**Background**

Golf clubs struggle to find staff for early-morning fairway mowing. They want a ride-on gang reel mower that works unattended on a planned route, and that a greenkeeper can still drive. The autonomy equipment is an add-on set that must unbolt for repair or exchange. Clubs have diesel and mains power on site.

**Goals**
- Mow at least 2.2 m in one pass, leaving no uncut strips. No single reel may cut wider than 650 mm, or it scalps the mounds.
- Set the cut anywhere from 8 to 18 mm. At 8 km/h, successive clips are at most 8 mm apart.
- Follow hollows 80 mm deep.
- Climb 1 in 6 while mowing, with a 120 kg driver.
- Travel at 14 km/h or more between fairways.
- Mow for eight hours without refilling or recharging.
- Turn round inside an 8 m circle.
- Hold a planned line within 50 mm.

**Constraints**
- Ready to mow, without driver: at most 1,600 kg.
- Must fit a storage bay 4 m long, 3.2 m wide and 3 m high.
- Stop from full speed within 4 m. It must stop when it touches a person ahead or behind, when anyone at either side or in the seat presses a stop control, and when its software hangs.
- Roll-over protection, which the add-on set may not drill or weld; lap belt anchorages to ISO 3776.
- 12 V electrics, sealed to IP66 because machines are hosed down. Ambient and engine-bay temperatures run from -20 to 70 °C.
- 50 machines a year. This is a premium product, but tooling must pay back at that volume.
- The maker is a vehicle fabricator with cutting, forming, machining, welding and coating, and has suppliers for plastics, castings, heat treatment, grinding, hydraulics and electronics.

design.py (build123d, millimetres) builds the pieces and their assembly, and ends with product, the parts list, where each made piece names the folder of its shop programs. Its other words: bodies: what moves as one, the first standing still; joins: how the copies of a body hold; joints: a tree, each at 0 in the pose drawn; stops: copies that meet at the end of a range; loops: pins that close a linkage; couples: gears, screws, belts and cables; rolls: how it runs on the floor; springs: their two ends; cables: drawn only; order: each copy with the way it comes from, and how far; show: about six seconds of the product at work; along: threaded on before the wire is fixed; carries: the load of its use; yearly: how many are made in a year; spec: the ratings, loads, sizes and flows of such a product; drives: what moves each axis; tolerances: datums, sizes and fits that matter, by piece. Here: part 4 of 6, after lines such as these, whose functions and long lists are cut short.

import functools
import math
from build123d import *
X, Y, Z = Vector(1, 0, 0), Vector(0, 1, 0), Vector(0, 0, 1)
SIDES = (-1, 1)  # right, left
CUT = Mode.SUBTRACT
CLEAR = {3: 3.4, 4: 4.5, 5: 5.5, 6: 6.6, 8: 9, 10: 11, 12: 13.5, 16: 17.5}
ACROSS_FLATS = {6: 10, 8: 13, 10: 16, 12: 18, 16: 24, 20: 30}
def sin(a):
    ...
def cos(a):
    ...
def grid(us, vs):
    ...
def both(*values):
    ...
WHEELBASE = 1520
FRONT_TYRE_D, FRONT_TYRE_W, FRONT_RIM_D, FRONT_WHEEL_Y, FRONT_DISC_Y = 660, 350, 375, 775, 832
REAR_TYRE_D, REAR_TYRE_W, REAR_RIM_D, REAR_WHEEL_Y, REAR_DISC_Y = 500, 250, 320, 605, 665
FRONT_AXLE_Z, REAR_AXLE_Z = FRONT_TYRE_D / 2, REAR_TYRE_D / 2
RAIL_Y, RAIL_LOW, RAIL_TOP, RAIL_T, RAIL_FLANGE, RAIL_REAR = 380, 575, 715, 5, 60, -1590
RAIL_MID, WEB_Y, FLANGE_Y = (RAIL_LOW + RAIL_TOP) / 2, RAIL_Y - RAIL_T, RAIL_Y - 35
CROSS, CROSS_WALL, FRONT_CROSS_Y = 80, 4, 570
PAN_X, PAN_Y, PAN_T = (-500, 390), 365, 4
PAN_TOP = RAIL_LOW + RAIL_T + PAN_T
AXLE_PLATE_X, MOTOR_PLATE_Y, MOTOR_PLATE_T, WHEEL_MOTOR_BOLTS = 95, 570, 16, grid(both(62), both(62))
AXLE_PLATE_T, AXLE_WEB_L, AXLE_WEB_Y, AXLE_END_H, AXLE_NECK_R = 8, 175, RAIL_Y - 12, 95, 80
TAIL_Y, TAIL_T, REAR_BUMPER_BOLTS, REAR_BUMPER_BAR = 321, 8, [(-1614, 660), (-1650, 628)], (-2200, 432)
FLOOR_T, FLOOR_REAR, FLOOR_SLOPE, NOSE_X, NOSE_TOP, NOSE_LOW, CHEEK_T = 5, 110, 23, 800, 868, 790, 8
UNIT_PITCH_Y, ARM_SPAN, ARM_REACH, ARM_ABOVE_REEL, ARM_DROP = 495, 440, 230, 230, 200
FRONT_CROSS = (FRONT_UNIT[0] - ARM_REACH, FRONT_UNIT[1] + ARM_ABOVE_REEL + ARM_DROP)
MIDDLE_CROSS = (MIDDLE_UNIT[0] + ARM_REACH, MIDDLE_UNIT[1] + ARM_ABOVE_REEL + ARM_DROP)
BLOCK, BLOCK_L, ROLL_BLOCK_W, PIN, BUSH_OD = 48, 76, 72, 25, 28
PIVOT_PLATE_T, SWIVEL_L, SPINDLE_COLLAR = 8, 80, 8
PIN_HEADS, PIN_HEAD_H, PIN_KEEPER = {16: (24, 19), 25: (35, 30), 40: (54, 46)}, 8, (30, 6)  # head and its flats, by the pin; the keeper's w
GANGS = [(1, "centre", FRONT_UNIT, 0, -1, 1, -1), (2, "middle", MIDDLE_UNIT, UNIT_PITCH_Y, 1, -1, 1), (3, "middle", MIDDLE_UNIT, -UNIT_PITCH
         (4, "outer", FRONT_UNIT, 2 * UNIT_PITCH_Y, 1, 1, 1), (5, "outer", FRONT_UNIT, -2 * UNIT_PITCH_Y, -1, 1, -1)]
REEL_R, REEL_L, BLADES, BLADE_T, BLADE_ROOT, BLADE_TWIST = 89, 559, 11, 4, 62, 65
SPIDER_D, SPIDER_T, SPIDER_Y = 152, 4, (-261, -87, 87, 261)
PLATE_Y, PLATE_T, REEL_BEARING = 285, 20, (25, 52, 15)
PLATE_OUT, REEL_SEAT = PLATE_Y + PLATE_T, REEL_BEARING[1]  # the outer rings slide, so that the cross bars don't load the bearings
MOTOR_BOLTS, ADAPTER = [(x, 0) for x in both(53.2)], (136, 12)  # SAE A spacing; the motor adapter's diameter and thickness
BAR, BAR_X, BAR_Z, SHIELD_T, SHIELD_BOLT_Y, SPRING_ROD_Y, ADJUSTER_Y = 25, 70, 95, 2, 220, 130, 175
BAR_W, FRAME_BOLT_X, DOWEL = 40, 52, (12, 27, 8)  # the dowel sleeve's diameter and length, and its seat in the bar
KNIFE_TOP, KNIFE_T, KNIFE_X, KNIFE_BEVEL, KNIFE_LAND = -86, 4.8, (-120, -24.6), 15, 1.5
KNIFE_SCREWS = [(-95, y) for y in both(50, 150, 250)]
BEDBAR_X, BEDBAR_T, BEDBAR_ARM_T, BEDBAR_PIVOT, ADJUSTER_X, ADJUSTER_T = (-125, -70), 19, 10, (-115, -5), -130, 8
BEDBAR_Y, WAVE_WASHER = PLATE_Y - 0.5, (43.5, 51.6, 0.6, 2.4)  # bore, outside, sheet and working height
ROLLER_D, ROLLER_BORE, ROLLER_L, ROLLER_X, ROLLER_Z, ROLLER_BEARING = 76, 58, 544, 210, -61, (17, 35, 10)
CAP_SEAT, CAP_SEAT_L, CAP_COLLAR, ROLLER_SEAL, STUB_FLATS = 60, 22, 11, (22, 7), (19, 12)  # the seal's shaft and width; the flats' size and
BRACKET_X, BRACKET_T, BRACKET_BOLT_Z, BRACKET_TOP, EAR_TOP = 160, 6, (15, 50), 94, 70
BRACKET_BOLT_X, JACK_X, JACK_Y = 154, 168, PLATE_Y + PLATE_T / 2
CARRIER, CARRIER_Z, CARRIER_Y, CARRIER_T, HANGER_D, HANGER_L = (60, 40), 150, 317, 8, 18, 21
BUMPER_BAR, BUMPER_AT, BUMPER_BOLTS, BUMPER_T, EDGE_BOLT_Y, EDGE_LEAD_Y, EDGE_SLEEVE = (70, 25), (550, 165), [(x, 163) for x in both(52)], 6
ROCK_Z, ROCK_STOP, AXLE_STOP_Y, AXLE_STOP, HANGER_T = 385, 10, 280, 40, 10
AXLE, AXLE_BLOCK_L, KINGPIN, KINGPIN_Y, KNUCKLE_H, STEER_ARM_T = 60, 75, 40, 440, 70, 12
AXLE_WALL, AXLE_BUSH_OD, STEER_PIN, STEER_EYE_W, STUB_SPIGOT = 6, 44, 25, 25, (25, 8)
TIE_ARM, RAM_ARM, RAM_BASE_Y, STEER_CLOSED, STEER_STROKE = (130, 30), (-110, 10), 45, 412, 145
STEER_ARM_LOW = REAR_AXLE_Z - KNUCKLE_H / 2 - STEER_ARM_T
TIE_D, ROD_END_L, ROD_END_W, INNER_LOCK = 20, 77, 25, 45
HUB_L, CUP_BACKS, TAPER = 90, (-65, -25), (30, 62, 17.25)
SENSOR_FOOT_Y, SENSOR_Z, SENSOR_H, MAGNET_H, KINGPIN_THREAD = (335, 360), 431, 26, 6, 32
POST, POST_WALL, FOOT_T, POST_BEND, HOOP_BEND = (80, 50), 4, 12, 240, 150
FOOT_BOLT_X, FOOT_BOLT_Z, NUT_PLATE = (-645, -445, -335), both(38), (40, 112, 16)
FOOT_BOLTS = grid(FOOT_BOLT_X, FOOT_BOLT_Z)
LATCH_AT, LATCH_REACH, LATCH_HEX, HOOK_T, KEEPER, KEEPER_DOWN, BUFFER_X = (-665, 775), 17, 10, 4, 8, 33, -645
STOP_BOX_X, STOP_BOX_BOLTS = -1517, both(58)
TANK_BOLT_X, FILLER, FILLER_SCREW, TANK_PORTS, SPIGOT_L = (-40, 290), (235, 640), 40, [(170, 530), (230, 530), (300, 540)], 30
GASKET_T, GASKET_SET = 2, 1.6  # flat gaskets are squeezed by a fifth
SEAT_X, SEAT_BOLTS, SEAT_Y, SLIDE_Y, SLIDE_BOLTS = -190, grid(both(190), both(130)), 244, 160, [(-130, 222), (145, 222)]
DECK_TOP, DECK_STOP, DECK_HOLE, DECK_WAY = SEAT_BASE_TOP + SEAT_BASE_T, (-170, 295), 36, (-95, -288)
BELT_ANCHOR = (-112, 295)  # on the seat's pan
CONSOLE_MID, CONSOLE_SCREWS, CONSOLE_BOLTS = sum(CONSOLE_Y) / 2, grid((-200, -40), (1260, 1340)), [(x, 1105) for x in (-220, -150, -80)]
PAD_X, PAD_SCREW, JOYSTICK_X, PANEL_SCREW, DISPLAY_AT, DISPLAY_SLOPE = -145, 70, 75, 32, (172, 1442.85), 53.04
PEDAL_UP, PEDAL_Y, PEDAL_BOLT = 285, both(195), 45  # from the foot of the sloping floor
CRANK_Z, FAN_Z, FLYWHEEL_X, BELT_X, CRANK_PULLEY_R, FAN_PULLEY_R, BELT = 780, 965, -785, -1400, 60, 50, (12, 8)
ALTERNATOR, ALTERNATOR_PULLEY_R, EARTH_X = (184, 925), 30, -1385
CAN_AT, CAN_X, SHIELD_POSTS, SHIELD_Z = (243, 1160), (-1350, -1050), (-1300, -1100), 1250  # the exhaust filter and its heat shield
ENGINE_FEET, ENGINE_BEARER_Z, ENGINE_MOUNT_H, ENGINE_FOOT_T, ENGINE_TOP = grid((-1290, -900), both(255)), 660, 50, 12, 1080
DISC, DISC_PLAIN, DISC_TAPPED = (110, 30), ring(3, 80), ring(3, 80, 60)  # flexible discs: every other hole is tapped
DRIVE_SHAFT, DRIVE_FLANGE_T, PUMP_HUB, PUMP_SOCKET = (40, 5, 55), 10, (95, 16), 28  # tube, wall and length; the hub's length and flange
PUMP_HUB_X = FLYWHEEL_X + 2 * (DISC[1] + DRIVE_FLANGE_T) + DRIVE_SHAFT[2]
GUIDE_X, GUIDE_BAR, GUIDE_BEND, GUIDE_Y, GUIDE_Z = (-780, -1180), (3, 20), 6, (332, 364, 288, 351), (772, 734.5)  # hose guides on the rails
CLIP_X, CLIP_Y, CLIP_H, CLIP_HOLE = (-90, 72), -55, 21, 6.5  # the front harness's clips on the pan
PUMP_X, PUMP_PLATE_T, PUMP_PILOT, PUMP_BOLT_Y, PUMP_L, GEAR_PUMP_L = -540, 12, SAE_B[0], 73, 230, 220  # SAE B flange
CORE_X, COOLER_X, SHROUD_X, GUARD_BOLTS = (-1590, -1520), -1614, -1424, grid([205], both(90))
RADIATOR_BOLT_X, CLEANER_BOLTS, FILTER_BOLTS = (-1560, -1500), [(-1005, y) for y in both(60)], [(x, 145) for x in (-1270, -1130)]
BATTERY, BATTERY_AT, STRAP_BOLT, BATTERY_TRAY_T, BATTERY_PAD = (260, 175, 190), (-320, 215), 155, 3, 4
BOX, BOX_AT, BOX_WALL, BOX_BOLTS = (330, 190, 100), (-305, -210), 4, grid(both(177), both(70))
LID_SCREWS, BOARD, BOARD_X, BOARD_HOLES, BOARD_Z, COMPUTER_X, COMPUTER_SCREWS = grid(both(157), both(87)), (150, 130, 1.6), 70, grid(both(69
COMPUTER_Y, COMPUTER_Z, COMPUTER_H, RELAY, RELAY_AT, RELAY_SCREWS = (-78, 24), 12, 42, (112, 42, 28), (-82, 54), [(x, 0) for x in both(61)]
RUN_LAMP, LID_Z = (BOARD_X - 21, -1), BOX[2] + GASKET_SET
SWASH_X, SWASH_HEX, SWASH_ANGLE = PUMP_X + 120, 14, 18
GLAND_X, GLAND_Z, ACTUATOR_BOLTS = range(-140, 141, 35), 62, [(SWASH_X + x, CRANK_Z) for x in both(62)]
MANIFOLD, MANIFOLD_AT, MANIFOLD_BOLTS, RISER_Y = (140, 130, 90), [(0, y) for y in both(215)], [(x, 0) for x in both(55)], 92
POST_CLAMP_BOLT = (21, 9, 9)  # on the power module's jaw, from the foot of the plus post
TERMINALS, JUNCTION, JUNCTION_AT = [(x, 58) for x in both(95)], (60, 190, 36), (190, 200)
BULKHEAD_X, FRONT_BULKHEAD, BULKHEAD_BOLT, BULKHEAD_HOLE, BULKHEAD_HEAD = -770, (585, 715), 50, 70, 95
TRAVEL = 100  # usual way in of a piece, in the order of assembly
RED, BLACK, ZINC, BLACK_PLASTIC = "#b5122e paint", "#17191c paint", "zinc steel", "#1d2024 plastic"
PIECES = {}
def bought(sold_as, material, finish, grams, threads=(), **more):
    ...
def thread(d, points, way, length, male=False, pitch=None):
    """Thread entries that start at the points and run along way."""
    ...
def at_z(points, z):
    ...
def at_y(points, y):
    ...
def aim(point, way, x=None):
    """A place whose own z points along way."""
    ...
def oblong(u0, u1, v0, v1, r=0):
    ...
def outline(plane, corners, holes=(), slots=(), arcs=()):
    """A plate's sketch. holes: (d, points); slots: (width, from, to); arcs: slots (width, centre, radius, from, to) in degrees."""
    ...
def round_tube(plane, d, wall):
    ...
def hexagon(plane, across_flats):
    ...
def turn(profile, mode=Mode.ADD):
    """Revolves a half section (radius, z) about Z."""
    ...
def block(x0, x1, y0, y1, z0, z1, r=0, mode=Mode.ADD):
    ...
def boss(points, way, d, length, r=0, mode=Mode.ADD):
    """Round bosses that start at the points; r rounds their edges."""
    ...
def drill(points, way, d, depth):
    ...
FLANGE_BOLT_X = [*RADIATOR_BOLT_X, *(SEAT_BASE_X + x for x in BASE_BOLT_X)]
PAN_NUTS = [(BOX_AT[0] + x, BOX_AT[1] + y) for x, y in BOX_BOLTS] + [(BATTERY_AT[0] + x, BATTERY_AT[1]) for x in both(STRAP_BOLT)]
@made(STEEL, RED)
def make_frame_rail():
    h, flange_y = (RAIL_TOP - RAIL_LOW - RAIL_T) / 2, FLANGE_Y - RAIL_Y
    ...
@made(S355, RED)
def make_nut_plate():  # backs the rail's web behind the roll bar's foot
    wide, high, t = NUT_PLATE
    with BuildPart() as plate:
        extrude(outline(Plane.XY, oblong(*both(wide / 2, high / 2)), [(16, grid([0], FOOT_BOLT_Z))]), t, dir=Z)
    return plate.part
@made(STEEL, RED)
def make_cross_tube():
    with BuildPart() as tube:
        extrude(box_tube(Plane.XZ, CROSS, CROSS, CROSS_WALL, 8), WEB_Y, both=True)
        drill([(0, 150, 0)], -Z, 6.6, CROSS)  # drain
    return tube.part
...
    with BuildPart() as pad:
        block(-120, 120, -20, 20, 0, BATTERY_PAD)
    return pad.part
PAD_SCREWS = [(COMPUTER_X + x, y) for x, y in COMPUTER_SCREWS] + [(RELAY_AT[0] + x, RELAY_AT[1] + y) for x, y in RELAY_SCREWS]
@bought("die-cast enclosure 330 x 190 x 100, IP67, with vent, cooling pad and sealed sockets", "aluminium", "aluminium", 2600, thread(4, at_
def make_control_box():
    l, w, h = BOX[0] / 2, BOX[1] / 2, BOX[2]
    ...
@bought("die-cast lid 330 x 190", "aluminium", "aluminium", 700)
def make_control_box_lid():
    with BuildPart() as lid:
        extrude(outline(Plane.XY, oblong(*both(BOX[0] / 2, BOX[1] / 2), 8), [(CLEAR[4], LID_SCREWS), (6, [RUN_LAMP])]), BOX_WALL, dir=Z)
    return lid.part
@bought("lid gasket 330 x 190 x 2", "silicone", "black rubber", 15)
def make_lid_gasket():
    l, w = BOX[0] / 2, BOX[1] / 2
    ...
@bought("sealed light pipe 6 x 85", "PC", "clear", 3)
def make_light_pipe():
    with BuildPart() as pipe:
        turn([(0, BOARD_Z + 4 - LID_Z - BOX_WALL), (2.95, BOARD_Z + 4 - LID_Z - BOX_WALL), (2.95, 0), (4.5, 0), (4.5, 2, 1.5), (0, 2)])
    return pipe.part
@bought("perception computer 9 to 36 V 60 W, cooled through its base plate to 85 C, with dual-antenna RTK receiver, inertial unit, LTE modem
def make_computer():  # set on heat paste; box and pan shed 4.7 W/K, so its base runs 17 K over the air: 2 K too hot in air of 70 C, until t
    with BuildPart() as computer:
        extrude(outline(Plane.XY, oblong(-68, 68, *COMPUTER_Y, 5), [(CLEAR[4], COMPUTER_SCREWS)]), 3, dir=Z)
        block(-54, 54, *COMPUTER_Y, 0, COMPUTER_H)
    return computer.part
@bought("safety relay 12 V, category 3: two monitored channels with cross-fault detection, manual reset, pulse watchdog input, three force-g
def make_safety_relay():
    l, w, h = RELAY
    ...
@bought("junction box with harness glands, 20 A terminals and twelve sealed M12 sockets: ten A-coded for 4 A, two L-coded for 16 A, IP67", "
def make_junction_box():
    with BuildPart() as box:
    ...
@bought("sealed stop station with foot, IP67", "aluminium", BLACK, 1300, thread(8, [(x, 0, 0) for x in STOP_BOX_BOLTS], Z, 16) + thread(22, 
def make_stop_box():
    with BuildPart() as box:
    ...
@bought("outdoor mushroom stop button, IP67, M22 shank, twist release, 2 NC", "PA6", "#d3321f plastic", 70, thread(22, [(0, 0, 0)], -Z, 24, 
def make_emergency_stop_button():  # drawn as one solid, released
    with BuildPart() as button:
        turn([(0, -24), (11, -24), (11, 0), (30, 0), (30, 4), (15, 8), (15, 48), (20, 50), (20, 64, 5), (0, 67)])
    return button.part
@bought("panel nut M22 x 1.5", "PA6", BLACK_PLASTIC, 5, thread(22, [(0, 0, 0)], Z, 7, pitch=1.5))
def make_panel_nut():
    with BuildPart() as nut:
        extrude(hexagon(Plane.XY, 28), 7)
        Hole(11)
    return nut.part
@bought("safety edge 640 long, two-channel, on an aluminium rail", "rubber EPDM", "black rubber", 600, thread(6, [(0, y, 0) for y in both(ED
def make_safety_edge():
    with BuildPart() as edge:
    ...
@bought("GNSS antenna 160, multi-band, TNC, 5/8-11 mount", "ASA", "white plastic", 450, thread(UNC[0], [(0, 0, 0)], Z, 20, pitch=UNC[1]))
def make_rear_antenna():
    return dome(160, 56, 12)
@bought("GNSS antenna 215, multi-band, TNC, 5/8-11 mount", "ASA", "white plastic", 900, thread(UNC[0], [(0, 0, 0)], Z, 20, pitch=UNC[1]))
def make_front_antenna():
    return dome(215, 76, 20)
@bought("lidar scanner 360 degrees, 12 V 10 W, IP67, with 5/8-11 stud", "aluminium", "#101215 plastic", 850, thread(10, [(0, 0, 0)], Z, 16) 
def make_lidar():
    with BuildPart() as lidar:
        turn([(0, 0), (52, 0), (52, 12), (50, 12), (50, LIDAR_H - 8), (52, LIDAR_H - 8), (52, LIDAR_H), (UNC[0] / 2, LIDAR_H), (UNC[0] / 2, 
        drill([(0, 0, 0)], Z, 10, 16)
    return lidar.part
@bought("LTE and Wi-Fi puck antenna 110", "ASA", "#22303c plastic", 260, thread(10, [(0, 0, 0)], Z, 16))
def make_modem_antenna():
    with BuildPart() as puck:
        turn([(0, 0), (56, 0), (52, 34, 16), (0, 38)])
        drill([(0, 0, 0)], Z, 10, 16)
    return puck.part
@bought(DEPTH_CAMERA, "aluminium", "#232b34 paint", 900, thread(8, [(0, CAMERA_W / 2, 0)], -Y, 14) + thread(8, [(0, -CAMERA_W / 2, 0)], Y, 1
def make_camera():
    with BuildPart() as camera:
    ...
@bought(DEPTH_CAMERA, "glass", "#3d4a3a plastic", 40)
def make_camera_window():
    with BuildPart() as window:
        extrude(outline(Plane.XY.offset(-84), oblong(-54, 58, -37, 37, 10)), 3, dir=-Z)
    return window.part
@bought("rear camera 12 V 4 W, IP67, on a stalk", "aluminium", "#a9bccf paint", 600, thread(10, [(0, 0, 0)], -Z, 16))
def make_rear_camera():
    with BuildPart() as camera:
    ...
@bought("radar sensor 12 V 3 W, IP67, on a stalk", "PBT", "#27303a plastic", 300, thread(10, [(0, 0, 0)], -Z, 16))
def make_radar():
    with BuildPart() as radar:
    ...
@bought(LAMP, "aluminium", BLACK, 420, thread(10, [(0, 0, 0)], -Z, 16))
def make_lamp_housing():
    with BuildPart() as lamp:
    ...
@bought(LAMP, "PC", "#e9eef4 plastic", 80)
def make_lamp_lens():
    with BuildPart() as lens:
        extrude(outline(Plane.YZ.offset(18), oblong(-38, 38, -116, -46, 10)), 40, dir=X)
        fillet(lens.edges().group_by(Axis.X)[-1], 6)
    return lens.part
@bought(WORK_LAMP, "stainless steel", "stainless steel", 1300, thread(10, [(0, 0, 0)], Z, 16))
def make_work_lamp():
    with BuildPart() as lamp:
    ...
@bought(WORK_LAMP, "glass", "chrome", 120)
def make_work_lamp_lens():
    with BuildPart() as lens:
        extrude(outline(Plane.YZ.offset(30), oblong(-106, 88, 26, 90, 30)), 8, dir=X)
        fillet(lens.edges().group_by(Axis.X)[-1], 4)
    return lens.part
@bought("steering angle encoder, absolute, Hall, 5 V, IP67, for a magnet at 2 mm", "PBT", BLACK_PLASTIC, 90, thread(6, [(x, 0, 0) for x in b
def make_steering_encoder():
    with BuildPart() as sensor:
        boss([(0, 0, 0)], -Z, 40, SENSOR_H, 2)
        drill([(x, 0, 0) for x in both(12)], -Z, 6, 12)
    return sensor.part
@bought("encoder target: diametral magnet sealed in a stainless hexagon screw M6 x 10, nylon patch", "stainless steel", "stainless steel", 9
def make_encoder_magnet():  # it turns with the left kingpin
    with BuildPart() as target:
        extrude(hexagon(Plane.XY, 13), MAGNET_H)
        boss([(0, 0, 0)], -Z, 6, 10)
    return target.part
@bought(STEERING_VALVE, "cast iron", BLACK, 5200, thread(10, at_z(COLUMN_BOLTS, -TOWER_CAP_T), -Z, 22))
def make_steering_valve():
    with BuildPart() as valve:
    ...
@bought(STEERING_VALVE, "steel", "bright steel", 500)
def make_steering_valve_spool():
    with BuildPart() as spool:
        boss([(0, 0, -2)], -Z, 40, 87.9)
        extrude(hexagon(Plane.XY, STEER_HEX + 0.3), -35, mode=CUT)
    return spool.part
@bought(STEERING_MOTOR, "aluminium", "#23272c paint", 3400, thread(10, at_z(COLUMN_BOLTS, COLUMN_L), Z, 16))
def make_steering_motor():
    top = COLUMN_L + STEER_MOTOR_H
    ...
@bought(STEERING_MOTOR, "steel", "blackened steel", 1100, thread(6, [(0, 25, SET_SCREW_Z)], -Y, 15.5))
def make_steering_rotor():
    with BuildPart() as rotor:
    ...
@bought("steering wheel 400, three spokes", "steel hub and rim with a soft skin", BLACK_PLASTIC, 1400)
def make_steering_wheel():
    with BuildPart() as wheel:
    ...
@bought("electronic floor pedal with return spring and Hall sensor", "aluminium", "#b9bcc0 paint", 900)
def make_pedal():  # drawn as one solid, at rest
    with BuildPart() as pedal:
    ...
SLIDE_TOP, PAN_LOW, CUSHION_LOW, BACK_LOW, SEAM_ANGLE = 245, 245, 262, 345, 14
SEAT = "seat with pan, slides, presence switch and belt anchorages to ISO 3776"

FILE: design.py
@bought("mechanical seat suspension with bellows", "steel and rubber", "#15171a plastic", 12000, thread(8, at_y(SLIDE_BOLTS, SLIDE_Y), -Y, 16) + thread(8, at_y(SLIDE_BOLTS, -SLIDE_Y), Y, 16))
def make_seat_suspension():
    with BuildPart() as base:
        extrude(outline(Plane.XY, oblong(-205, 205, -165, 165, 15), [(CLEAR[8], SEAT_BOLTS)]), 6, dir=Z)
        extrude(outline(Plane.XY, oblong(-150, 150, -142, 142, 30)), 200, dir=Z)
        for k in range(4):
            block(-168, 168, -160, 160, 14 + 34 * k, 34 + 34 * k, 9)  # folds of the bellows
        block(-160, 160, -152, 152, 148, 196, 18)
        block(-165, 165, -SLIDE_Y, SLIDE_Y, 195, SLIDE_TOP)
        boss([(155, 0, 172)], X, 44, 34, 6)  # weight knob
        drill(at_y(SLIDE_BOLTS, SLIDE_Y) + at_y(SLIDE_BOLTS, 16 - SLIDE_Y), -Y, 8, 16)
    return base.part


CONSOLE_SEAT_BOLTS = [(x - SEAT_X, z - DECK_TOP) for x, z in CONSOLE_BOLTS]


@bought(SEAT, "steel", BLACK, 8000, thread(8, at_y(CONSOLE_SEAT_BOLTS, -SEAT_Y), Y, 16) + [t for s in SIDES for t in thread(12, at_y([BELT_ANCHOR], s * SEAT_Y), Y * -s, 24)])
def make_seat_pan():
    with BuildPart() as pan:
        extrude(outline(Plane.XY.offset(PAN_LOW), [(-165, -SEAT_Y, 10), (275, -SEAT_Y, 70), (275, SEAT_Y, 70), (-165, SEAT_Y, 10)]), CUSHION_LOW - PAN_LOW, dir=Z)
        block(-165, -45, -SEAT_Y + 8, SEAT_Y - 8, PAN_LOW, BACK_LOW)
        block(-46, 126, -SEAT_Y, -SLIDE_Y - 3, 210, PAN_LOW)
        for side in SIDES:
            block(-160, 200, side * SLIDE_Y, side * (SLIDE_Y + 6), 205, PAN_LOW)
            extrude(outline(Plane.XZ.offset(-side * (SEAT_Y - 2)), [(-160, PAN_LOW), (-30, PAN_LOW), (-60, 400, 30), (-125, 560, 20), (-205, 560, 10), (-170, 380, 60)]), 2, both=True)  # back hinges
            drill(at_y(SLIDE_BOLTS, side * SLIDE_Y), Y * side, CLEAR[8], 6)
            boss(at_y([BELT_ANCHOR], side * SEAT_Y), Y * -side, 36, 30)
            drill(at_y([BELT_ANCHOR], side * SEAT_Y), Y * -side, 12, 24)
        block(190, 262, 120, 166, 228, 236)  # slide lever
        drill(at_y(CONSOLE_SEAT_BOLTS, -SEAT_Y), Y, 8, 16)
    return pan.part


@bought(SEAT, "foam and vinyl", "#7d8489 plastic", 2500)
def make_seat_cushion():
    with BuildPart() as cushion:
        extrude(outline(Plane.XY.offset(CUSHION_LOW), [(-44, -236, 45), (278, -236, 75), (278, 236, 75), (-44, 236, 45)]), 80, dir=Z)
        fillet(cushion.edges().group_by(Axis.Z)[-1], 38)
        drill([(-60, 0, CUSHION_LOW + 660)], X, 1200, 400)  # dished between the bolsters
    return cushion.part


@bought(SEAT, "foam and vinyl", "#9aa0a5 plastic", 4000)
def make_seat_back():
    rows = [(BACK_LOW, -102, 116, 450), (460, -122, 138, 470), (575, -152, 134, 470), (690, -188, 116, 452), (770, -212, 94, 416), (815, -226, 66, 360), (833, -233, 34, 290)]  # height, middle, thickness, width
    hollow = Plane((262, 0, 420), x_dir=(1, 0, 0.3), z_dir=(-0.3, 0, 1))
    with BuildPart() as back:
        for z, x, thick, wide in rows:
            with BuildSketch(Plane((x, 0, z))):
                RectangleRounded(thick, wide, 0.42 * thick)
        loft()
        drill([hollow.origin], hollow.z_dir, 650, 480)  # hollow between the bolsters
        for angle in both(SEAM_ANGLE):  # seams of the middle panel
            drill([hollow.from_local_coords((-325 * cos(angle), 325 * sin(angle), 0))], hollow.z_dir, 7, 480)
        for up in (330, 430):
            revolve(outline(Plane(hollow.location * Rot(0, 0, 180 - SEAM_ANGLE) * Rot(90, 0, 0)), oblong(320, 328, up, up + 6)), Axis(hollow.origin, hollow.z_dir), 2 * SEAM_ANGLE, mode=CUT)
    return back.part


BELT_TAB_T = 4


@bought("retractable lap belt to ISO 3776-3: retractor with webbing and tongue", "steel and polyester", BLACK_PLASTIC, 750)
def make_seat_belt_retractor():  # wound in
    with BuildPart() as retractor:
        extrude(outline(Plane.XY, oblong(-26, 26, -18, 85, 8), [(CLEAR[12], [(0, 0)])]), BELT_TAB_T, dir=Z)
        block(-30, 26, 20, 85, 0, 52, 10)
        block(-25, 22, 80, 115, 24, 27)  # webbing
        extrude(outline(Plane.XY.offset(23), [(-28, 110), (25, 110), (25, 128), (11, 136), (11, 168, 6), (-14, 168, 6), (-14, 136), (-28, 128)], [(12, [(-1.5, 154)])]), 5, dir=Z)  # tongue
    return retractor.part


@bought("retractable lap belt to ISO 3776-3: buckle on its stalk", "steel and ABS", BLACK_PLASTIC, 320)
def make_seat_belt_buckle():
    with BuildPart() as buckle:
        extrude(outline(Plane.XY, oblong(-16, 16, -18, 110, 8), [(CLEAR[12], [(0, 0)])]), BELT_TAB_T, dir=Z)
        block(-24, 24, 95, 170, 0, 28, 7)
    return buckle.part


@bought("armrest pad 290", "PU foam", "#2c3136 plastic", 450)
def make_armrest():
    with BuildPart() as pad:
        extrude(outline(Plane.XY, oblong(-140, 150, -62, 62, 30)), 44, dir=Z)
        fillet(pad.edges().group_by(Axis.Z)[-1], 16)
        rivet_nut_holes(grid(both(PAD_SCREW), [0]))
        drill([(x, 0, 3) for x in both(PAD_SCREW)], Z, 14, 45)
    return pad.part


@bought("lift and lower joystick, CAN, sealed, with mow and forward-reverse switches", "PA6", BLACK_PLASTIC, 180)
def make_joystick():  # drawn as one solid, in neutral
    with BuildPart() as joystick:
        extrude(outline(Plane.XY, oblong(-24, 24, -42, 42, 10)), 3, dir=Z)
        rivet_nut_holes(grid([0], both(PANEL_SCREW)))
        turn([(0, 0), (21, 0), (10, 26), (0, 26)])
        boss([(0, 0, 15)], Vector(0.2, 0, 1), 16, 68)
        block(0, 52, -14, 14, 72, 92, 8)
    return joystick.part


@bought("display 12 V with keyed mode switch, reset and engine speed keys, CAN, IP67", "PC", "#31373d plastic", 350)
def make_display():
    with BuildPart() as display:
        extrude(outline(Plane.XY, oblong(-34, 34, -55, 55, 8)), 3, dir=Z)
        rivet_nut_holes(grid([0], both(PANEL_SCREW + 14)))
        block(-32, 32, -38, 38, 0, 12, 2)
    return display.part


# Standard fasteners

WIDE_WASHER = (21, 60, 4)


@bought("large washer ISO7093 M20, 60 x 4, black zinc plated", "mild steel", "blackened steel", 77)
def make_wide_washer():
    with BuildPart() as washer:
        extrude(round_tube(Plane.XY, WIDE_WASHER[1], (WIDE_WASHER[1] - WIDE_WASHER[0]) / 2), WIDE_WASHER[2])
    return washer.part


@bought("hexagon weld nut with flange DIN 977 M8, unplated", "mild steel", "bright steel", 12, thread(8, [(0, 0, 0)], Z, 10))
def make_weld_nut():
    with BuildPart() as nut:
        boss([(0, 0, 0)], Z, 22.5, 2)
        extrude(hexagon(Plane.XY, ACROSS_FLATS[8]), 10)
        Hole(8 / 2)
    return nut.part


def make_bolt(d, length):
    with BuildPart() as bolt:
        extrude(hexagon(Plane.XY, ACROSS_FLATS[d]), {6: 4, 8: 5.3, 10: 6.4, 12: 7.5, 16: 10, 20: 12.5}[d])
        boss([(0, 0, 0)], -Z, d, length)
    return bolt.part


def make_cap_screw(d, length):
    head, key = {8: (13, 6)}[d]
    with BuildPart() as screw:
        turn([(0, -length), (d / 2, -length), (d / 2, 0), (head / 2, 0), (head / 2, 0.9 * d), (head / 2 - 0.1 * d, d), (0, d)])
        extrude(hexagon(Plane.XY.offset(d), key), -0.55 * d, mode=CUT)
    return screw.part


def make_lock_nut(d):
    steel, whole = {6: (5.2, 7), 8: (6.8, 9.2), 10: (8.4, 11.4), 12: (10.8, 14.4), 20: (18, 24)}[d]
    with BuildPart() as nut:
        extrude(hexagon(Plane.XY, ACROSS_FLATS[d]), steel)
        boss([(0, 0, 0)], Z, 0.92 * ACROSS_FLATS[d], whole)
        Hole(d / 2)
    return nut.part


def make_thin_nut(d):
    with BuildPart() as nut:
        extrude(hexagon(Plane.XY, ACROSS_FLATS[d]), d / 2)
        Hole(d / 2)
    return nut.part


def make_washer(d):
    inside, outside, t = {6: (6.4, 12, 1.6), 8: (8.4, 16, 1.6), 10: (10.5, 20, 2), 20: (21, 37, 3)}[d]
    with BuildPart() as washer:
        extrude(round_tube(Plane.XY, outside, (outside - inside) / 2), t)
    return washer.part


def make_pan_screw(d, length):
    head, high = {3: (5.6, 2.4), 4: (8, 3.1), 5: (9.5, 2.75), 6: (10.5, 3.3)}[d]
    with BuildPart() as screw:
        turn([(0, -length), (d / 2, -length), (d / 2, 0), (head / 2, 0), (head / 2, 0.4 * high), (0.28 * head, high), (0, high)])
    return screw.part


def make_countersunk_screw(d, length):
    with BuildPart() as screw:
        turn([(0, -length), (d / 2, -length), (d / 2, -0.62 * d), (1.12 * d, 0), (0, 0)])
    return screw.part


def make_set_screw(d, length):
    with BuildPart() as screw:
        boss([(0, 0, 0)], -Z, d, length)
    return screw.part


STANDARDS = {"Bolt": "ISO4017", "Cap screw": "ISO4762", "Lock nut": "ISO7040", "Thin nut": "ISO4035", "Washer": "ISO7089", "Button screw": "ISO7380", "Pan screw": "ISO7045", "Countersunk screw": "ISO10642", "Set screw": "ISO4026"}

# Where the copies stand, what they move with, and the order in which they go together

places, bodies, joins, joints, stops, loops, drives, springs, cables = {}, {"frame": []}, [], [], [], [], [], [], []


def numbers(v):
    return [round(c, 4) for c in Vector(v)]

class Station:
    """One bench of the line. It places copies in its own frame and notes their body, their joins and the way they go in."""

    def __init__(self, body, frame=Location(), steps=None):
        self.body, self.frame, self.steps = body, frame, [] if steps is None else steps

    def then(self, body=None, at=Location()):
        """The same bench, going on with another body or in another frame."""
        return Station(body or self.body, self.frame * at, self.steps)

    def point(self, p):
        return numbers((self.frame * Pos(Vector(p))).position)

    def way(self, v):
        return numbers(((self.frame * Pos(Vector(v))).position - self.frame.position).normalized())

    def place(self, piece, at=Location(), body=None, **joined):
        places.setdefault(piece, []).append(self.frame * at)
        name = f"{piece}-{len(places[piece])}"
        bodies.setdefault(body or self.body, []).append(name)
        for how, others in joined.items():
            joins.extend([name, other, how] for other in ([others] if isinstance(others, str) else others))
        return name

    def step(self, names, way=Z, travel=TRAVEL, **more):
        self.steps.append({"put": list(names), "from": self.way(way), "travel": travel, **more})
        return names

    def put(self, piece, at=Location(), way=Z, travel=TRAVEL, body=None, **joined):
        return self.step([self.place(piece, at, body, **joined)], way, travel)[0]

    def unit(self, pieces, at=Location(), way=Z, travel=TRAVEL):
        """A bought unit: its pieces, or (piece, body) for those that move."""
        return self.step([self.place(p, at) if isinstance(p, str) else self.place(p[0], at, p[1]) for p in pieces], way, travel)

    def fasten(self, piece, points, way, body=None, beyond=None):
        """Screws, nuts or washers that come from way and bear at the points. In a tight place, beyond(point) gives the further moves of each one's way out."""
        kind, _, size = piece.rpartition(" ")
        length = float(size.partition("x")[2] or 35) if kind in STANDARDS else 35
        if kind in STANDARDS:
            piece += ", nylon patch" * ("x" in size)  # every screw is locked: the engine shakes them all
            PIECES[piece] = {"bought": f"{STANDARDS[kind]} {size}"}
        names = [self.place(piece, aim(p, way), body) for p in points]
        if not beyond:
            return self.step(names, way, length + 5)
        for name, p in zip(names, points):
            self.steps.append({"put": [name], "path": [numbers(Vector(self.way(move)) * move.length) for move in (way * (length + 5), *beyond(Vector(p)))]})

    def mount(self, name, group, way=Z, travel=TRAVEL):
        self.steps.append({"group": name, "steps": group.steps})
        self.step(["@" + name], way, travel)

    def joint(self, name, on, at, axis, span=None, kind="hinge", **more):
        joints.append({"name": name, "type": kind, "on": on, "moves": name, "at": self.point(at), "axis": self.way(axis), **({"range": [round(v, 2) for v in span]} if span else {}), **more})


def bushes(bench, piece, housing, centre, axis, length, nipple):
    """Two bushes in a block; nipple points from its middle to the face where it is greased."""
    for side in SIDES:
        bench.put(piece, aim(Vector(centre) + axis * (side * length / 2), axis * side), axis * side, 30, press=housing)
    bench.put("Grease nipple", aim(Vector(centre) + nipple, nipple), nipple, 20)


def keep_pin(head, way, d, plate):
    """A keeper on the plate, over the head of a pin of this diameter."""
    line.put("Pin keeper", aim(Vector(head) + Z * (PIN_HEADS[d][1] / 2 + 0.5), way, Z.cross(way)), way, 20, weld=plate)


def nut_on_wide_washer(bench, point, way, body=None):
    bench.fasten("Wide washer", [point], way, body)
    bench.fasten("Lock nut M20", [Vector(point) + way * WIDE_WASHER[2]], way, body)


def weld_nuts(bench, sheet, points, way):
    bench.step([bench.place("Weld nut", aim(p, way), weld=sheet) for p in points], way, 20)


def screw_on(bench, piece, moulding, points, gasket=None):
    """A fitting with a flange 3 thick, on rivet nuts in a moulding or the steel tank."""
    bench.step([bench.place("Rivet nut", Pos(p), crimp=moulding) for p in points], Z, 25)
    if gasket:
        bench.put(gasket)
        bench = bench.then(at=Pos(0, 0, GASKET_SET))
    bench.put(piece)
    bench.fasten("Button screw M5x20", at_z(points, 3), Z)


def outward(far):
    return lambda p: [Y * math.copysign(far, p.Y)]


def upward(p):
    return [Z * 300]


def over_the_rail(p):
    """Out of the rail's channel, back from under the floor, and up."""
    return [Y * -math.copysign(20, p.Y), *[X * (TANK_BOLT_X[0] - p.X)] * (p.X > FLOOR_REAR), Z * 300]


def swing(anchor, pivot, lug, angles):
    """Stroke and swing of a cylinder from anchor, while its lug turns about the pivot (plane points)."""
    rays = [Vector(pivot) + (Vector(lug) - Vector(pivot)).rotate(Axis.Z, a) - Vector(anchor) for a in (0, *(angles[0] + (angles[1] - angles[0]) * k / 20 for k in range(21)))]
    strokes, turns = [r.length - rays[0].length for r in rays], [math.degrees(math.asin(rays[0].normalized().cross(r.normalized()).Z)) for r in rays]
    return (min(strokes), max(strokes)), (min(turns), max(turns))


line = Station("frame")

# The welded frame
REAR_X = -WHEELBASE
rear_cross, middle_cross = (line.put("Cross tube", Pos(x, 0, z)) for x, z in ((REAR_X, RAIL_MID), MIDDLE_CROSS))
pan = line.put("Floor pan", Pos(0, 0, PAN_TOP - PAN_T))
weld_nuts(line, pan, at_z(PAN_NUTS, PAN_TOP - PAN_T), -Z)
rails = []
for s, side in zip(SIDES, ("right", "left")):
    bench = Station("frame")
    rails.append(bench.put("Frame rail", Pos(0, s * RAIL_Y, RAIL_MID) * Rot(90 - 90 * s, 0, 0), weld=[rear_cross, middle_cross, pan]))
    bench.step([bench.place("Nut plate", aim((x, s * WEB_Y, RAIL_MID), Y * -s, X), weld=rails[-1]) for x in FOOT_BOLT_X], Y * -s)
    weld_nuts(bench, rails[-1], [(x, s * FLANGE_Y, RAIL_TOP - RAIL_T) for x in FLANGE_BOLT_X], -Z)
    weld_nuts(bench, rails[-1], [(BULKHEAD_X + x, s * WEB_Y, RAIL_MID) for x in both(BULKHEAD_BOLT)], Y * -s)
    line.mount(f"{side} rail", bench, Y * s)
front_cross = line.put("Front cross tube", Pos(FRONT_CROSS[0], 0, FRONT_CROSS[1]), X, weld=rails)
axle_plates = [line.put("Axle plate", Pos(s * AXLE_PLATE_X, 0, 0), -Z, weld=rails) for s in SIDES]
axle_hangers, pivot_plates = {}, {}
for s, rail in zip(SIDES, rails):
    line.put("Axle web", aim((0, s * AXLE_WEB_Y, RAIL_LOW), Y * s, X * -s), -Z, 350, weld=[*axle_plates, rail])
    line.put("Axle web", aim((0, s * MOTOR_PLATE_Y, FRONT_AXLE_Z + AXLE_END_H), Z, X * s), Y * s, 200, weld=axle_plates)
    line.put("Wheel motor plate", aim((0, s * MOTOR_PLATE_Y, FRONT_AXLE_Z), Y * s, X), Y * s, weld=axle_plates)
    axle_hangers[s] = line.put("Axle hanger", Pos(REAR_X + s * (CROSS + HANGER_T) / 2, 0, ROCK_Z), X * s, weld=rear_cross)
    for tube, (x, z), y in ((middle_cross, MIDDLE_CROSS, 0), *((front_cross, FRONT_CROSS, y) for y in both(UNIT_PITCH_Y))):
        pivot_plates[s, y] = line.put("Pivot plate", Pos(x + s * (CROSS + PIVOT_PLATE_T) / 2, y, z - ARM_DROP), -Z, 260, weld=tube)
AXLE_PIN_HEAD = (REAR_X - CROSS / 2 - HANGER_T, 0, ROCK_Z)
keep_pin(AXLE_PIN_HEAD, -X, KINGPIN, axle_hangers[-1])
for _, _, (x, z), y, out, along, _ in GANGS:
    head = Vector(x - along * (ARM_REACH + CROSS / 2 + PIVOT_PLATE_T), y - out * ARM_SPAN, z + ARM_ABOVE_REEL)
    keep_pin(head, X * -along, PIN, pivot_plates[-along, y - out * UNIT_PITCH_Y])
axle_stops = [line.put("Axle stop", Pos(REAR_X, s * AXLE_STOP_Y, RAIL_MID - CROSS / 2), -Z, weld=rear_cross) for s in SIDES]
tail_plates = [line.put("Tail plate", Pos(0, s * TAIL_Y, 0), -X, weld=rear_cross) for s in SIDES]
for x, y in ENGINE_FEET:
    s = 1 if y > 0 else -1
    line.put("Engine bearer", Pos(x, y, ENGINE_BEARER_Z) * Rot(0, 180, 0) * Rot(0, 0, 90 - 90 * s) * Pos(-35, 0, 0), Y * -s, weld=rails[y > 0])
guides = []
for s, rail in zip(SIDES, rails):
    line.put("Latch keeper", Pos(LATCH_AT[0], 0, 0) * Rot(0, 0, 90 - 90 * s), weld=rail)
    for x in GUIDE_X:
        at = Pos(x, 0, 0) * Rot(0, 0, 90 - 90 * s)
        guides.append((line.put("Hose guide", at, weld=rail), at))
line.put("Pump plate", Pos(PUMP_X, 0, CRANK_Z), weld=middle_cross)
floor = line.put("Platform floor", weld=rails)
weld_nuts(line.then(at=RAMP), floor, [(PEDAL_UP, y + dy, -FLOOR_T) for y in PEDAL_Y for dy in both(PEDAL_BOLT)], -Z)
for s in SIDES:
    line.put("Platform cheek", Pos(0, s * (RAIL_Y + CHEEK_T / 2), 0), X + Z * 0.3, weld=[front_cross, floor])
column = line.then(at=COLUMN)
tower = column.put("Steering tower", weld=floor)
column.put("Tower cap", weld=tower)
for s in SIDES:
    column.put("Tower gusset", Pos(0, s * 60, 0), X + Z, weld=[tower, floor])

for s in SIDES:
    line.put("Cross tube plug", aim(at_y([FRONT_CROSS], s * FRONT_CROSS_Y)[0], Y * s, X), Y * s, 30, press=front_cross)
for guide, at in guides:
    line.steps.append({"put": [line.place("Guide pad", at * Pos(0, 0, GUIDE_Z[1] + GUIDE_BAR[0] / 2), glue=guide)], "path": [[0, 0, 5], [40, 0, 0], [0, 0, 200]]})
line.step([line.place("Harness clip", Pos(x, CLIP_Y, PAN_TOP), snap=pan) for x in CLIP_X], Z, 200)
line.put("Deck grommet", aim(COLUMN_LEAD, Plane(RAMP).z_dir), Plane(RAMP).z_dir, 10, snap=floor)

# Front wheel motors and hubs
for s, side in zip(SIDES, ("right", "left")):
    wheel = f"front wheel {side}"
    motor = line.then(at=aim((0, s * (MOTOR_PLATE_Y + MOTOR_PLATE_T), FRONT_AXLE_Z), Y * s, X))
    by = motor.unit(["Wheel motor", ("Wheel motor shaft", wheel)], travel=200)
    motor.fasten("Bolt M12x35", at_z(WHEEL_MOTOR_BOLTS, WHEEL_MOTOR_FLANGE), Z)
    hub = motor.then(wheel, Pos(0, 0, HUB_SEAT + FRONT_HUB_L))
    hub.put("Front hub")
    hub.put("Hub washer", Pos(0, 0, HUB_NOSE))
    hub.put("Hub nut", Pos(0, 0, HUB_NOSE + HUB_WASHER[2]))
    line.joint(wheel, "frame", (0, s * FRONT_WHEEL_Y, FRONT_AXLE_Z), Y)
    drives.append({"joint": wheel, "by": by, "rated": 800, "peak": 1100, "speed": 780, "brake": True})

# Rear axle, with its knuckles, hubs, tie rod and cylinder
axle = Station("rear axle", Pos(REAR_X, 0, 0))
beam_z, arm_z = ROCK_Z - AXLE, STEER_ARM_LOW + STEER_ARM_T / 2
beam = axle.put("Axle beam", Pos(0, 0, beam_z))
rock_block = axle.put("Axle block", aim((0, 0, ROCK_Z), X, Y), weld=beam)
kingpin_blocks = [axle.put("Axle block", Pos(0, s * KINGPIN_Y, beam_z), Y * s, weld=beam) for s in SIDES]
post = axle.put("Cylinder post", Pos(0, RAM_BASE_Y, STEER_ARM_LOW + STEER_ARM_T), -Z, weld=beam)
ram_lug = axle.put("Cylinder lug", Pos(0, RAM_BASE_Y, STEER_ARM_LOW), -Z, weld=post)
axle.put("Steering pin", aim((RAM_ARM[0], RAM_BASE_Y, STEER_ARM_LOW + STEER_ARM_T), -Z), -Z, 30, weld=ram_lug)
bushes(axle, "Axle bush", rock_block, (0, 0, ROCK_Z), X, AXLE_BLOCK_L, Y * AXLE / 2)
axle.joint("rear axle", "frame", (0, 0, ROCK_Z), X, both(ROCK_STOP), holds_by="load")  # it follows the ground
stops += [{"joint": "rear axle", "at": s * ROCK_STOP, "between": [beam, stop]} for s, stop in zip(SIDES, axle_stops)]


def other_lock(angle):
    """The left knuckle's angle for the right one's, through the tie rod."""
    right = Vector(TIE_ARM).rotate(Axis.Z, angle) - Y * KINGPIN_Y
    left = lambda a: Vector(TIE_ARM[0], -TIE_ARM[1]).rotate(Axis.Z, a) + Y * KINGPIN_Y
    return min((a / 20 for a in range(-1200, 1201)), key=lambda a: abs((left(a) - right).length - 2 * (KINGPIN_Y - TIE_ARM[1])))


OUTER_LOCK = other_lock(INNER_LOCK)
LOCKS = {-1: (-OUTER_LOCK, INNER_LOCK), 1: (-INNER_LOCK, OUTER_LOCK)}
for s, side, housing in zip(SIDES, ("right", "left"), kingpin_blocks):
    steer, wheel = f"steer {side}", f"rear wheel {side}"
    bushes(axle, "Axle bush", housing, (0, s * KINGPIN_Y, beam_z), Z, AXLE_BLOCK_L, X * AXLE / 2)
    bench = Station(steer, Pos(REAR_X, s * KINGPIN_Y, REAR_AXLE_Z))
    knuckle = bench.put("Knuckle", Rot(0, 0, 90 - 90 * s))
    bench.put("Kingpin", Pos(0, 0, -KNUCKLE_H / 2), weld=knuckle)
    lever = bench.put("Steering arm", Pos(0, 0, arm_z - REAR_AXLE_Z) * Rot(90 + 90 * s, 0, 0), -Z, weld=knuckle)
    if s < 0:
        bench.put("Steering pin", aim((*RAM_ARM, -KNUCKLE_H / 2), -Z), -Z, 30, weld=lever)
    hub_face = aim((0, s * (REAR_DISC_Y - KINGPIN_Y), 0), Y * s, X)
    bench.put("Stub axle", hub_face, Y * s, weld=knuckle)
    hub = Station(wheel, bench.frame * hub_face)
    shell = hub.put("Rear hub")
    for z, way in zip(CUP_BACKS, (-Z, Z)):
        if way == Z:
            hub.put("Hub spacer", body=steer)
        hub.step([hub.place("Hub bearing outer ring", aim((0, 0, z), way), press=shell), hub.place("Hub bearing inner ring", aim((0, 0, z), way), steer)], way)
    hub.put("Hub seal", Pos(0, 0, -HUB_L), -Z, press=shell)
    bench.mount(f"{side} hub", hub, Y * s, 160)
    outer = bench.then(at=hub_face)
    outer.fasten("Washer M20", [(0, 0, STUB_END)], Z)
    outer.fasten("Lock nut M20", [(0, 0, STUB_END + 3)], Z)
    outer.put("Hub cap", Pos(0, 0, 20), body=wheel, press=shell)
    axle.mount(f"{side} knuckle", bench, -Z, 200)
    top = (0, s * KINGPIN_Y, REAR_AXLE_Z - KNUCKLE_H / 2 + KINGPIN_L)
    nut_on_wide_washer(axle, top, Z, steer)
    axle.joint(steer, "rear axle", top, Z, LOCKS[s])
    axle.joint(wheel, steer, (0, s * REAR_WHEEL_Y, REAR_AXLE_Z), Y)

tie = Station("tie rod", Pos(REAR_X + TIE_ARM[0], 0, STEER_ARM_LOW - ROD_END_W / 2))
tie_y = KINGPIN_Y - TIE_ARM[1]
tie.put("Tie rod", aim((0, -TIE_ROD_L / 2, 0), Y))
for s, side in zip(SIDES, ("right", "left")):
    tie.fasten("Thin nut M20", [(0, s * (tie_y - ROD_END_L - TIE_D / 2), 0)], Y * s)
    tie.unit(["Rod end body", ("Rod end ball", f"steer {side}")], aim((0, s * tie_y, 0), Y * s, X), Y * s)
axle.mount("tie rod", tie, -Z)
for s, side in zip(SIDES, ("right", "left")):
    axle.fasten("Bolt M20x65", [(TIE_ARM[0], s * tie_y, STEER_ARM_LOW - ROD_END_W)], -Z, f"steer {side}")
    axle.fasten("Lock nut M20", [(TIE_ARM[0], s * tie_y, STEER_ARM_LOW + STEER_ARM_T)], Z, f"steer {side}")
tie.joint("tie rod", "steer right", (0, -tie_y, 0), Z)
loops.append({"between": ["tie rod", "steer left"], "at": tie.point((0, tie_y, 0)), "axis": [0, 0, 1]})

ram_eye_y = RAM_ARM[1] - KINGPIN_Y
STEER_RAM = Pos(REAR_X + RAM_ARM[0], RAM_BASE_Y, STEER_ARM_LOW - 13) * aim((0, 0, 0), -X, -Y)
steering_barrel = Station("steering barrel", STEER_RAM, axle.steps)
steering_ram = [steering_barrel.place("Steering cylinder barrel"), steering_barrel.place("Steering cylinder rod", Pos(RAM_BASE_Y - ram_eye_y - STEER_CLOSED, 0, 0), "steering rod")]
axle.step(steering_ram, -Z)
for y, body in ((RAM_BASE_Y, "rear axle"), (ram_eye_y, "steer right")):
    axle.fasten("Washer M20", [(RAM_ARM[0], y, STEER_ARM_LOW - STEER_EYE_W - 1)], -Z, body)
    axle.fasten("Lock nut M20", [(RAM_ARM[0], y, STEER_ARM_LOW - STEER_EYE_W - 4)], -Z, body)
stroke, turns = swing((RAM_ARM[0], RAM_BASE_Y), (0, -KINGPIN_Y), (RAM_ARM[0], ram_eye_y), LOCKS[-1])
axle.joint("steering barrel", "rear axle", (RAM_ARM[0], RAM_BASE_Y, STEER_ARM_LOW - 13), Z)
steering_barrel.joint("steering rod", "steering barrel", (STEER_CLOSED, 0, 0), X, stroke, "slide")
loops.append({"between": ["steering rod", "steer right"], "at": axle.point((RAM_ARM[0], ram_eye_y, STEER_ARM_LOW - 13)), "axis": [0, 0, 1]})
drives.append({"joint": "steer right", "by": steering_ram, "rated": 650, "peak": 950, "speed": 24})  # the valve's oil drives it, and the steering motor the valve

axle.put("Encoder magnet", Pos(0, KINGPIN_Y, REAR_AXLE_Z - KNUCKLE_H / 2 + KINGPIN_L + KINGPIN_THREAD), body="steer left")
sensor = Station("rear axle", axle.frame)
sensor.put("Sensor bracket")
sensor.put("Steering encoder", Pos(0, KINGPIN_Y, SENSOR_Z), -Z)
sensor.fasten("Bolt M6x12", [(x, KINGPIN_Y, SENSOR_Z + 3) for x in both(12)], Z)
axle.mount("steering encoder", sensor)
axle.fasten("Bolt M6x12", [(0, y, ROCK_Z - AXLE / 2 + 3) for y in SENSOR_FOOT_Y], Z)
line.mount("rear axle", axle, -Z, 200)
line.put("Axle pin", aim(AXLE_PIN_HEAD, X, Y), -X, 150)
nut_on_wide_washer(line, (REAR_X + CROSS / 2 + HANGER_T, 0, ROCK_Z), X)

# Bulkheads, stop boxes and roll bar
bulkheads = {}
for s in SIDES:
    for end, at in (("middle", aim((BULKHEAD_X, s * RAIL_Y, RAIL_MID), Y * s, Z)), ("front", aim(at_y([FRONT_BULKHEAD], s * (RAIL_Y + CHEEK_T))[0], Y * s, X))):
        bulkheads[end, s] = line.then(at=at)
        bulkheads[end, s].put("Series bulkhead" if (end, s) == ("front", -1) else "Hose bulkhead")
        bulkheads[end, s].fasten("Bolt M8x25", [(0, y, 8) for y in both(BULKHEAD_BOLT)], Z)
    box = line.then(at=aim((STOP_BOX_X, s * RAIL_Y, RAIL_MID), Y * s, X * -s))
    box.put("Stop box")
    box.fasten("Bolt M8x20", [(x, 0, -RAIL_T) for x in STOP_BOX_BOLTS], -Z, beyond=lambda p: [X * 100 * s] if p.X * s > 0 else [Z * -100, Y * 300])
    box.put("Emergency stop button", aim((0, 157, 55), Y), Y)
    line.fasten("Bolt M8x20", [(EARTH_X, s * RAIL_Y, RAIL_MID)], Y * s)  # earth points
    line.fasten("Lock nut M8", [(EARTH_X, s * WEB_Y, RAIL_MID)], Y * -s, beyond=over_the_rail)
rops = Station("frame")
hoop = rops.put("Roll bar")
feet = [rops.put("Roll bar foot", Pos(0, s * (RAIL_Y + FOOT_T / 2), RAIL_MID), Y * -s, weld=hoop) for s in SIDES]
line.mount("roll bar", rops, Z, 350)
for s in SIDES:
    line.fasten("Bolt M16x35", [(x, s * (RAIL_Y + FOOT_T), RAIL_MID + z) for x, z in FOOT_BOLTS], Y * s)

# Engine, pumps and cooling
line.step([line.place("Engine mount", Pos(x, y, ENGINE_BEARER_Z)) for x, y in ENGINE_FEET])
line.fasten("Washer M10", at_z(ENGINE_FEET, ENGINE_BEARER_Z - 7), -Z)
line.fasten("Bolt M10x20", at_z(ENGINE_FEET, ENGINE_BEARER_Z - 9), -Z, beyond=lambda p: [Z * -200])
power, lengthwise = Station("frame"), lambda x, z: aim((x, 0, z), X, Y)
engine = power.step([power.place("Engine"), power.place("Crankshaft", lengthwise(BELT_X, CRANK_Z), "engine"), power.place("Cooling fan", lengthwise(BELT_X, FAN_Z), "fan"),
                     power.place("Alternator rotor", aim((BELT_X, *ALTERNATOR), X, Y), "alternator")])
belt = power.place("Fan belt", Pos(BELT_X, 0, 0))
power.steps.append({"put": [belt], "in_place": "wound"})  # it is slipped over the three pulleys, and the alternator is swung out to tighten it
flywheel = power.then("engine", lengthwise(FLYWHEEL_X, CRANK_Z))
pump_end = Station("engine", lengthwise(PUMP_HUB_X, CRANK_Z) * Rot(0, 0, 60))
pump_end.put("Pump hub")
near, far = flywheel.then(at=Pos(0, 0, DISC[1])), pump_end.then(at=Pos(0, 0, -DISC[1]) * Rot(180, 0, 0))  # the discs' inner faces
for disc in (near, far):
    disc.put("Flexible disc", Pos(0, 0, -DISC[1]))
    disc.fasten("Bolt M10x45", at_z(DISC_PLAIN, 0), Z)
shaft = Station("engine")
tube = shaft.put("Drive tube", near.frame * Pos(0, 0, DRIVE_FLANGE_T))
for disc, way in ((near, -X), (far, X)):
    shaft.put("Drive flange", disc.frame, way, weld=tube)
power.mount("drive shaft", shaft, X)
near.fasten("Bolt M10x25", at_z(DISC_TAPPED, DRIVE_FLANGE_T), Z)
power.mount("pump hub", pump_end, X)
Station("engine", far.frame, power.steps).fasten("Bolt M10x25", at_z(DISC_TAPPED, DRIVE_FLANGE_T), Z)
for piece, bolts in (("Air cleaner", CLEANER_BOLTS), ("Exhaust filter", FILTER_BOLTS)):
    power.put(piece, travel=600)
    power.fasten("Bolt M8x20", at_z(bolts, ENGINE_TOP + 6), Z)
power.put("Heat shield", travel=150)
power.fasten("Bolt M8x16", [(x, CAN_AT[0], SHIELD_Z + SHIELD_T) for x in SHIELD_POSTS], Z)
line.mount("engine", power, Z, 400)
line.fasten("Washer M10", at_z(ENGINE_FEET, FOOT_Z + ENGINE_FOOT_T), Z, beyond=outward(300))
line.fasten("Bolt M10x25", at_z(ENGINE_FEET, FOOT_Z + ENGINE_FOOT_T + 2), Z, beyond=outward(300))
line.joint("engine", "frame", (FLYWHEEL_X - 100, 0, CRANK_Z), X)
line.joint("fan", "frame", (BELT_X + 40, 0, FAN_Z), X)
line.joint("alternator", "frame", (BELT_X + 40, *ALTERNATOR), X)
drives.append({"joint": "engine", "by": engine[:2], "rated": 88, "peak": 105, "speed": 18000})
line.unit(["Radiator", "Oil cooler"], way=-X)
for s in SIDES:
    guard = line.then(at=aim((SHROUD_X, 0, FAN_Z), X, Y * s))
    guard.put("Fan guard", way=X, travel=300)
    guard.fasten("Bolt M6x12", at_z(GUARD_BOLTS, 2), Z, beyond=lambda p: [X * 150])
line.fasten("Bolt M8x20", at_z(grid(RADIATOR_BOLT_X, both(FLANGE_Y)), RAIL_TOP + 6), Z)

control = Station("frame", Pos(*BOX_AT, PAN_TOP))
control.put("Control box")
control.put("Controller board", Pos(BOARD_X, 0, BOARD_Z))
control.fasten("Pan screw M3x8", [(BOARD_X + x, y, BOARD_Z + BOARD[2]) for x, y in BOARD_HOLES], Z)
control.put("Computer", Pos(COMPUTER_X, 0, COMPUTER_Z))
control.put("Safety relay", Pos(*RELAY_AT, COMPUTER_Z))
control.fasten("Pan screw M4x12", at_z(PAD_SCREWS, COMPUTER_Z + 3), Z)
control.put("Lid gasket", Pos(0, 0, BOX[2]))
lid = control.put("Control box lid", Pos(0, 0, LID_Z))
control.put("Light pipe", Pos(*RUN_LAMP, LID_Z + BOX_WALL), glue=lid)
control.fasten("Pan screw M4x16", at_z(LID_SCREWS, LID_Z + BOX_WALL), Z)
line.mount("control box", control, Z, 200)
line.then(at=control.frame).fasten("Bolt M8x16", at_z(BOX_BOLTS, BOX_WALL), Z, beyond=upward)
line.put("Battery tray", Pos(*BATTERY_AT, PAN_TOP), travel=200)
battery = line.then(at=Pos(*BATTERY_AT, PAN_TOP + BATTERY_TRAY_T))
cells = battery.put("Battery", travel=200)
battery.put("Power module", Pos(*TERMINALS[0], BATTERY[2]), travel=220, clamp=cells)
battery.then(at=Pos(*TERMINALS[0], BATTERY[2])).fasten("Bolt M6x20", [POST_CLAMP_BOLT], Y)
pad = battery.put("Battery pad", Pos(0, 0, BATTERY[2]))
battery.put("Battery strap", travel=220, glue=pad)
battery.fasten("Bolt M8x20", [(x, 0, 3) for x in both(STRAP_BOLT)], Z, beyond=upward)
for piece, (x, y) in zip(("Mow manifold", "Lift manifold"), MANIFOLD_AT):
    line.put(piece, Pos(x, y, PAN_TOP), travel=200)
    line.fasten("Bolt M8x20", [(x + dx, y + dy, PAN_TOP - PAN_T) for dx, dy in MANIFOLD_BOLTS], -Z)
trunnion = aim((SWASH_X, -58, CRANK_Z), Y)
pump = [line.place("Piston pump"), line.place("Pump shaft", pump_end.frame * Pos(0, 0, PUMP_X - PUMP_HUB_X), "engine"), line.place("Swash plate trunnion", trunnion, "swash plate")]
line.steps.append({"put": pump, "path": [[100, 0, 0], [0, 0, 400]]})
line.fasten("Bolt M12x30", [(PUMP_X + 15, y, CRANK_Z) for y in both(PUMP_BOLT_Y)], X, beyond=upward)
line.steps.append({"put": [line.place("Gear pump")], "path": [[10, 0, 0], [0, 0, 400]]})
line.fasten("Bolt M10x30", [Vector(p) + X * MOTOR_FLANGE_T for p in GEAR_PUMP_BOLTS], X)
by = [line.place("Pump actuator"), line.place("Pump actuator shaft", trunnion, "swash plate")]
line.steps.append({"put": by, "path": [[0, -25, 0], [0, 0, 300]]})
line.joint("swash plate", "frame", trunnion.position, Y, both(SWASH_ANGLE))
drives.append({"joint": "swash plate", "by": by, "rated": 15, "peak": 30, "speed": 90})
line.fasten("Bolt M8x20", at_y(ACTUATOR_BOLTS, -64), -Y)


# Cutting units

def build_reel(bench):
    """Tube, spiders and blades are welded and hardened as one; then the journals are ground, and the blades' tips from them."""
    tube = bench.put("Reel tube")
    spiders = [bench.put("Reel spider", Pos(0, 0, y) * Rot(0, 0, y / REEL_L * BLADE_TWIST), Z * math.copysign(1, y), REEL_L / 2, weld=tube) for y in sorted(SPIDER_Y, key=abs)]
    journals = [bench.put("Reel journal", aim((0, 0, 0), Z * s, X), Z * s, weld=tube) for s in SIDES]
    for k in range(BLADES):
        bench.step([bench.place("Reel blade", Rot(0, 0, 360 * k / BLADES), weld=spiders)], Z, REEL_L, lead=round(REEL_L * 360 / BLADE_TWIST, 2), at=bench.point((0, 0, 0)))
    return journals


def build_roller(bench, piece, unit):
    tube = bench.put(piece)
    for s in SIDES:
        end = bench.then(at=aim((0, 0, s * ROLLER_L / 2), Z * s))
        cap = end.put("Roller cap", press=tube)
        rings = [end.place("Roller bearing outer ring", Pos(0, 0, -ROLLER_SEAT), press=cap), end.place("Roller bearing inner ring", Pos(0, 0, -ROLLER_SEAT), unit)]
        end.step(rings)
        end.put("Roller stub", body=unit, press=rings[1])
        end.put("Roller seal", Pos(0, 0, CAP_COLLAR - ROLLER_SEAL[1] - 0.5), press=cap)


def build_unit(n, hangs, motor_side):
    """One cutting unit in its carrier; hangs is the carrier's frame."""
    unit, reel, carrier = f"pitch {n}", f"reel {n}", f"yaw {n}"
    bench = Station(unit, hangs * NOSE_DOWN_AT)
    core = Station(reel, bench.frame * aim((0, 0, 0), Y, X))
    journals = build_reel(core)
    bench.mount(f"reel {n}", core)
    for s, journal in zip(SIDES, journals):
        seat = aim((0, s * PLATE_Y, 0), Y * s)
        bench.step([bench.place("Reel bearing outer ring", seat), bench.place("Reel bearing inner ring", seat, reel, press=journal)], Y * s)
        bench.put("Side plate", Pos(0, s * (PLATE_Y + PLATE_T / 2), 0) * Rot(90, 0, 0), Y * s)
    for e in SIDES:
        bench.put("Cross bar", Pos(e * BAR_X, 0, BAR_Z) * Rot(0, 0, 90 - 90 * e))
    for s in SIDES:  # the unit's frame is dowelled and bolted by itself, so the knife keeps its setting when it leaves the carrier
        dowels = grid(both(FRAME_BOLT_X), [BAR_Z])
        bench.step([bench.place("Dowel sleeve", aim(p, Y * s)) for p in at_y(dowels, s * (PLATE_Y - DOWEL[2]))], Y * s, 40)
        bench.fasten("Washer M8", at_y(dowels, s * PLATE_OUT), Y * s)
        bench.fasten("Cap screw M8x45", at_y(dowels, s * (PLATE_OUT + 1.6)), Y * s)
    bed = Station(unit, bench.frame)
    bar = bed.put("Bedbar")
    arms = [bed.put("Bedbar arm", Pos(0, s * (BEDBAR_Y - BEDBAR_ARM_T / 2), 0), Y * s, weld=bar) for s in SIDES]
    bed.put("Adjuster bar", Pos(ADJUSTER_X - ADJUSTER_T / 2, 0, BAR_Z), -X, weld=arms)
    bed.put("Bedknife", way=-Z)
    bed.fasten("Countersunk screw M6x20", at_z(KNIFE_SCREWS, KNIFE_TOP - KNIFE_T + 0.08), -Z)
    bench.mount(f"bedbar {n}", bed, -X, 200)
    for s in SIDES:
        bench.put("Hanger bush", aim(at_y([BEDBAR_PIVOT], s * BEDBAR_Y)[0], Y * s), Y * s, 40)
        bench.fasten("Bolt M10x35", at_y([BEDBAR_PIVOT], s * (BEDBAR_Y + HANGER_L + 3)), Y * s)
    bench.step([bench.place("Knife spring", aim((ADJUSTER_X, y, BAR_Z), X)) for y in both(ADJUSTER_Y)])
    for y in both(ADJUSTER_Y):
        bench.unit(["Knife adjuster", "Adjuster detent"], aim((ADJUSTER_X - ADJUSTER_T, y, BAR_Z), -X, Z), -X)  # they swing the bedbar on its bushes to set the knife; it is no joint here
    bench.put("Grass shield")
    bench.fasten("Bolt M6x12", at_z(grid(both(BAR_X), both(SHIELD_BOLT_Y)), BAR_Z + BAR / 2 + SHIELD_T), Z)
    for e, end in zip(SIDES, ("rear", "front")):
        for s in SIDES:
            bench.put("Roller bracket" if e == s else "Mirrored roller bracket", Pos(0, s * PLATE_OUT, 0) * Rot(0, 0, 90 - 90 * e), Y * s)
            bench.fasten("Bolt M8x20", at_y(grid([e * BRACKET_BOLT_X], BRACKET_BOLT_Z), s * (PLATE_OUT + BRACKET_T)), Y * s)
        bench.fasten("Bolt M6x40", [(e * JACK_X, y, BRACKET_TOP) for y in both(JACK_Y)], Z)  # the turf lifts the brackets against their heads, which set the height of cut; the brackets' slide is no joint here
        roller = Station(f"{end} roller {n}", bench.frame * aim((e * ROLLER_X, 0, ROLLER_Z), Y))
        build_roller(roller, f"{end.capitalize()} roller", unit)
        bench.mount(roller.body, roller, -Z)
        for s in SIDES:
            bench.fasten("Bolt M10x20", [(e * ROLLER_X, s * (PLATE_OUT + BRACKET_T), ROLLER_Z)], Y * s)
    drive, idle = (bench.then(at=aim((0, s * PLATE_OUT, 0), Y * s, X * -s)) for s in (motor_side, -motor_side))
    drive.put("Motor adapter")
    drive = drive.then(at=Pos(0, 0, ADAPTER[1]))
    by = drive.step([drive.place("Reel motor"), drive.place("Reel motor shaft", Rot(0, 0, 90 + 90 * motor_side), reel)])
    drive.fasten("Bolt M10x45", at_z(MOTOR_BOLTS, MOTOR_FLANGE_T), Z)
    idle.put("Wave washer", Pos(0, 0, REEL_BEARING[2] - PLATE_T))
    idle.put("Counterweight")
    idle.fasten("Bolt M10x60", at_z(MOTOR_BOLTS, WEIGHT_T), Z)
    drives.append({"joint": reel, "by": by, "rated": 20, "peak": 30, "speed": 10800})
    return bench, drive


def build_bumper(bench, piece, at):
    """at: the bar, with its edge toward +x and the edge's lead toward +y."""
    bar = bench.put("Bumper bar", at)
    for s in SIDES:
        bench.put(piece, Pos(0, s * (CARRIER_Y + CARRIER_T + BUMPER_T / 2), 0), Y * s, weld=bar)
    front = bench.then(at=at)
    front.put("Safety edge", Pos(BUMPER_BAR[0] / 2, 0, 0), X)
    front.fasten("Bolt M6x12", [(BUMPER_BAR[0] / 2 - 2, y, 0) for y in both(EDGE_BOLT_Y)], -X, beyond=lambda p: [X * -BUMPER_BAR[0]])


gangs = {}
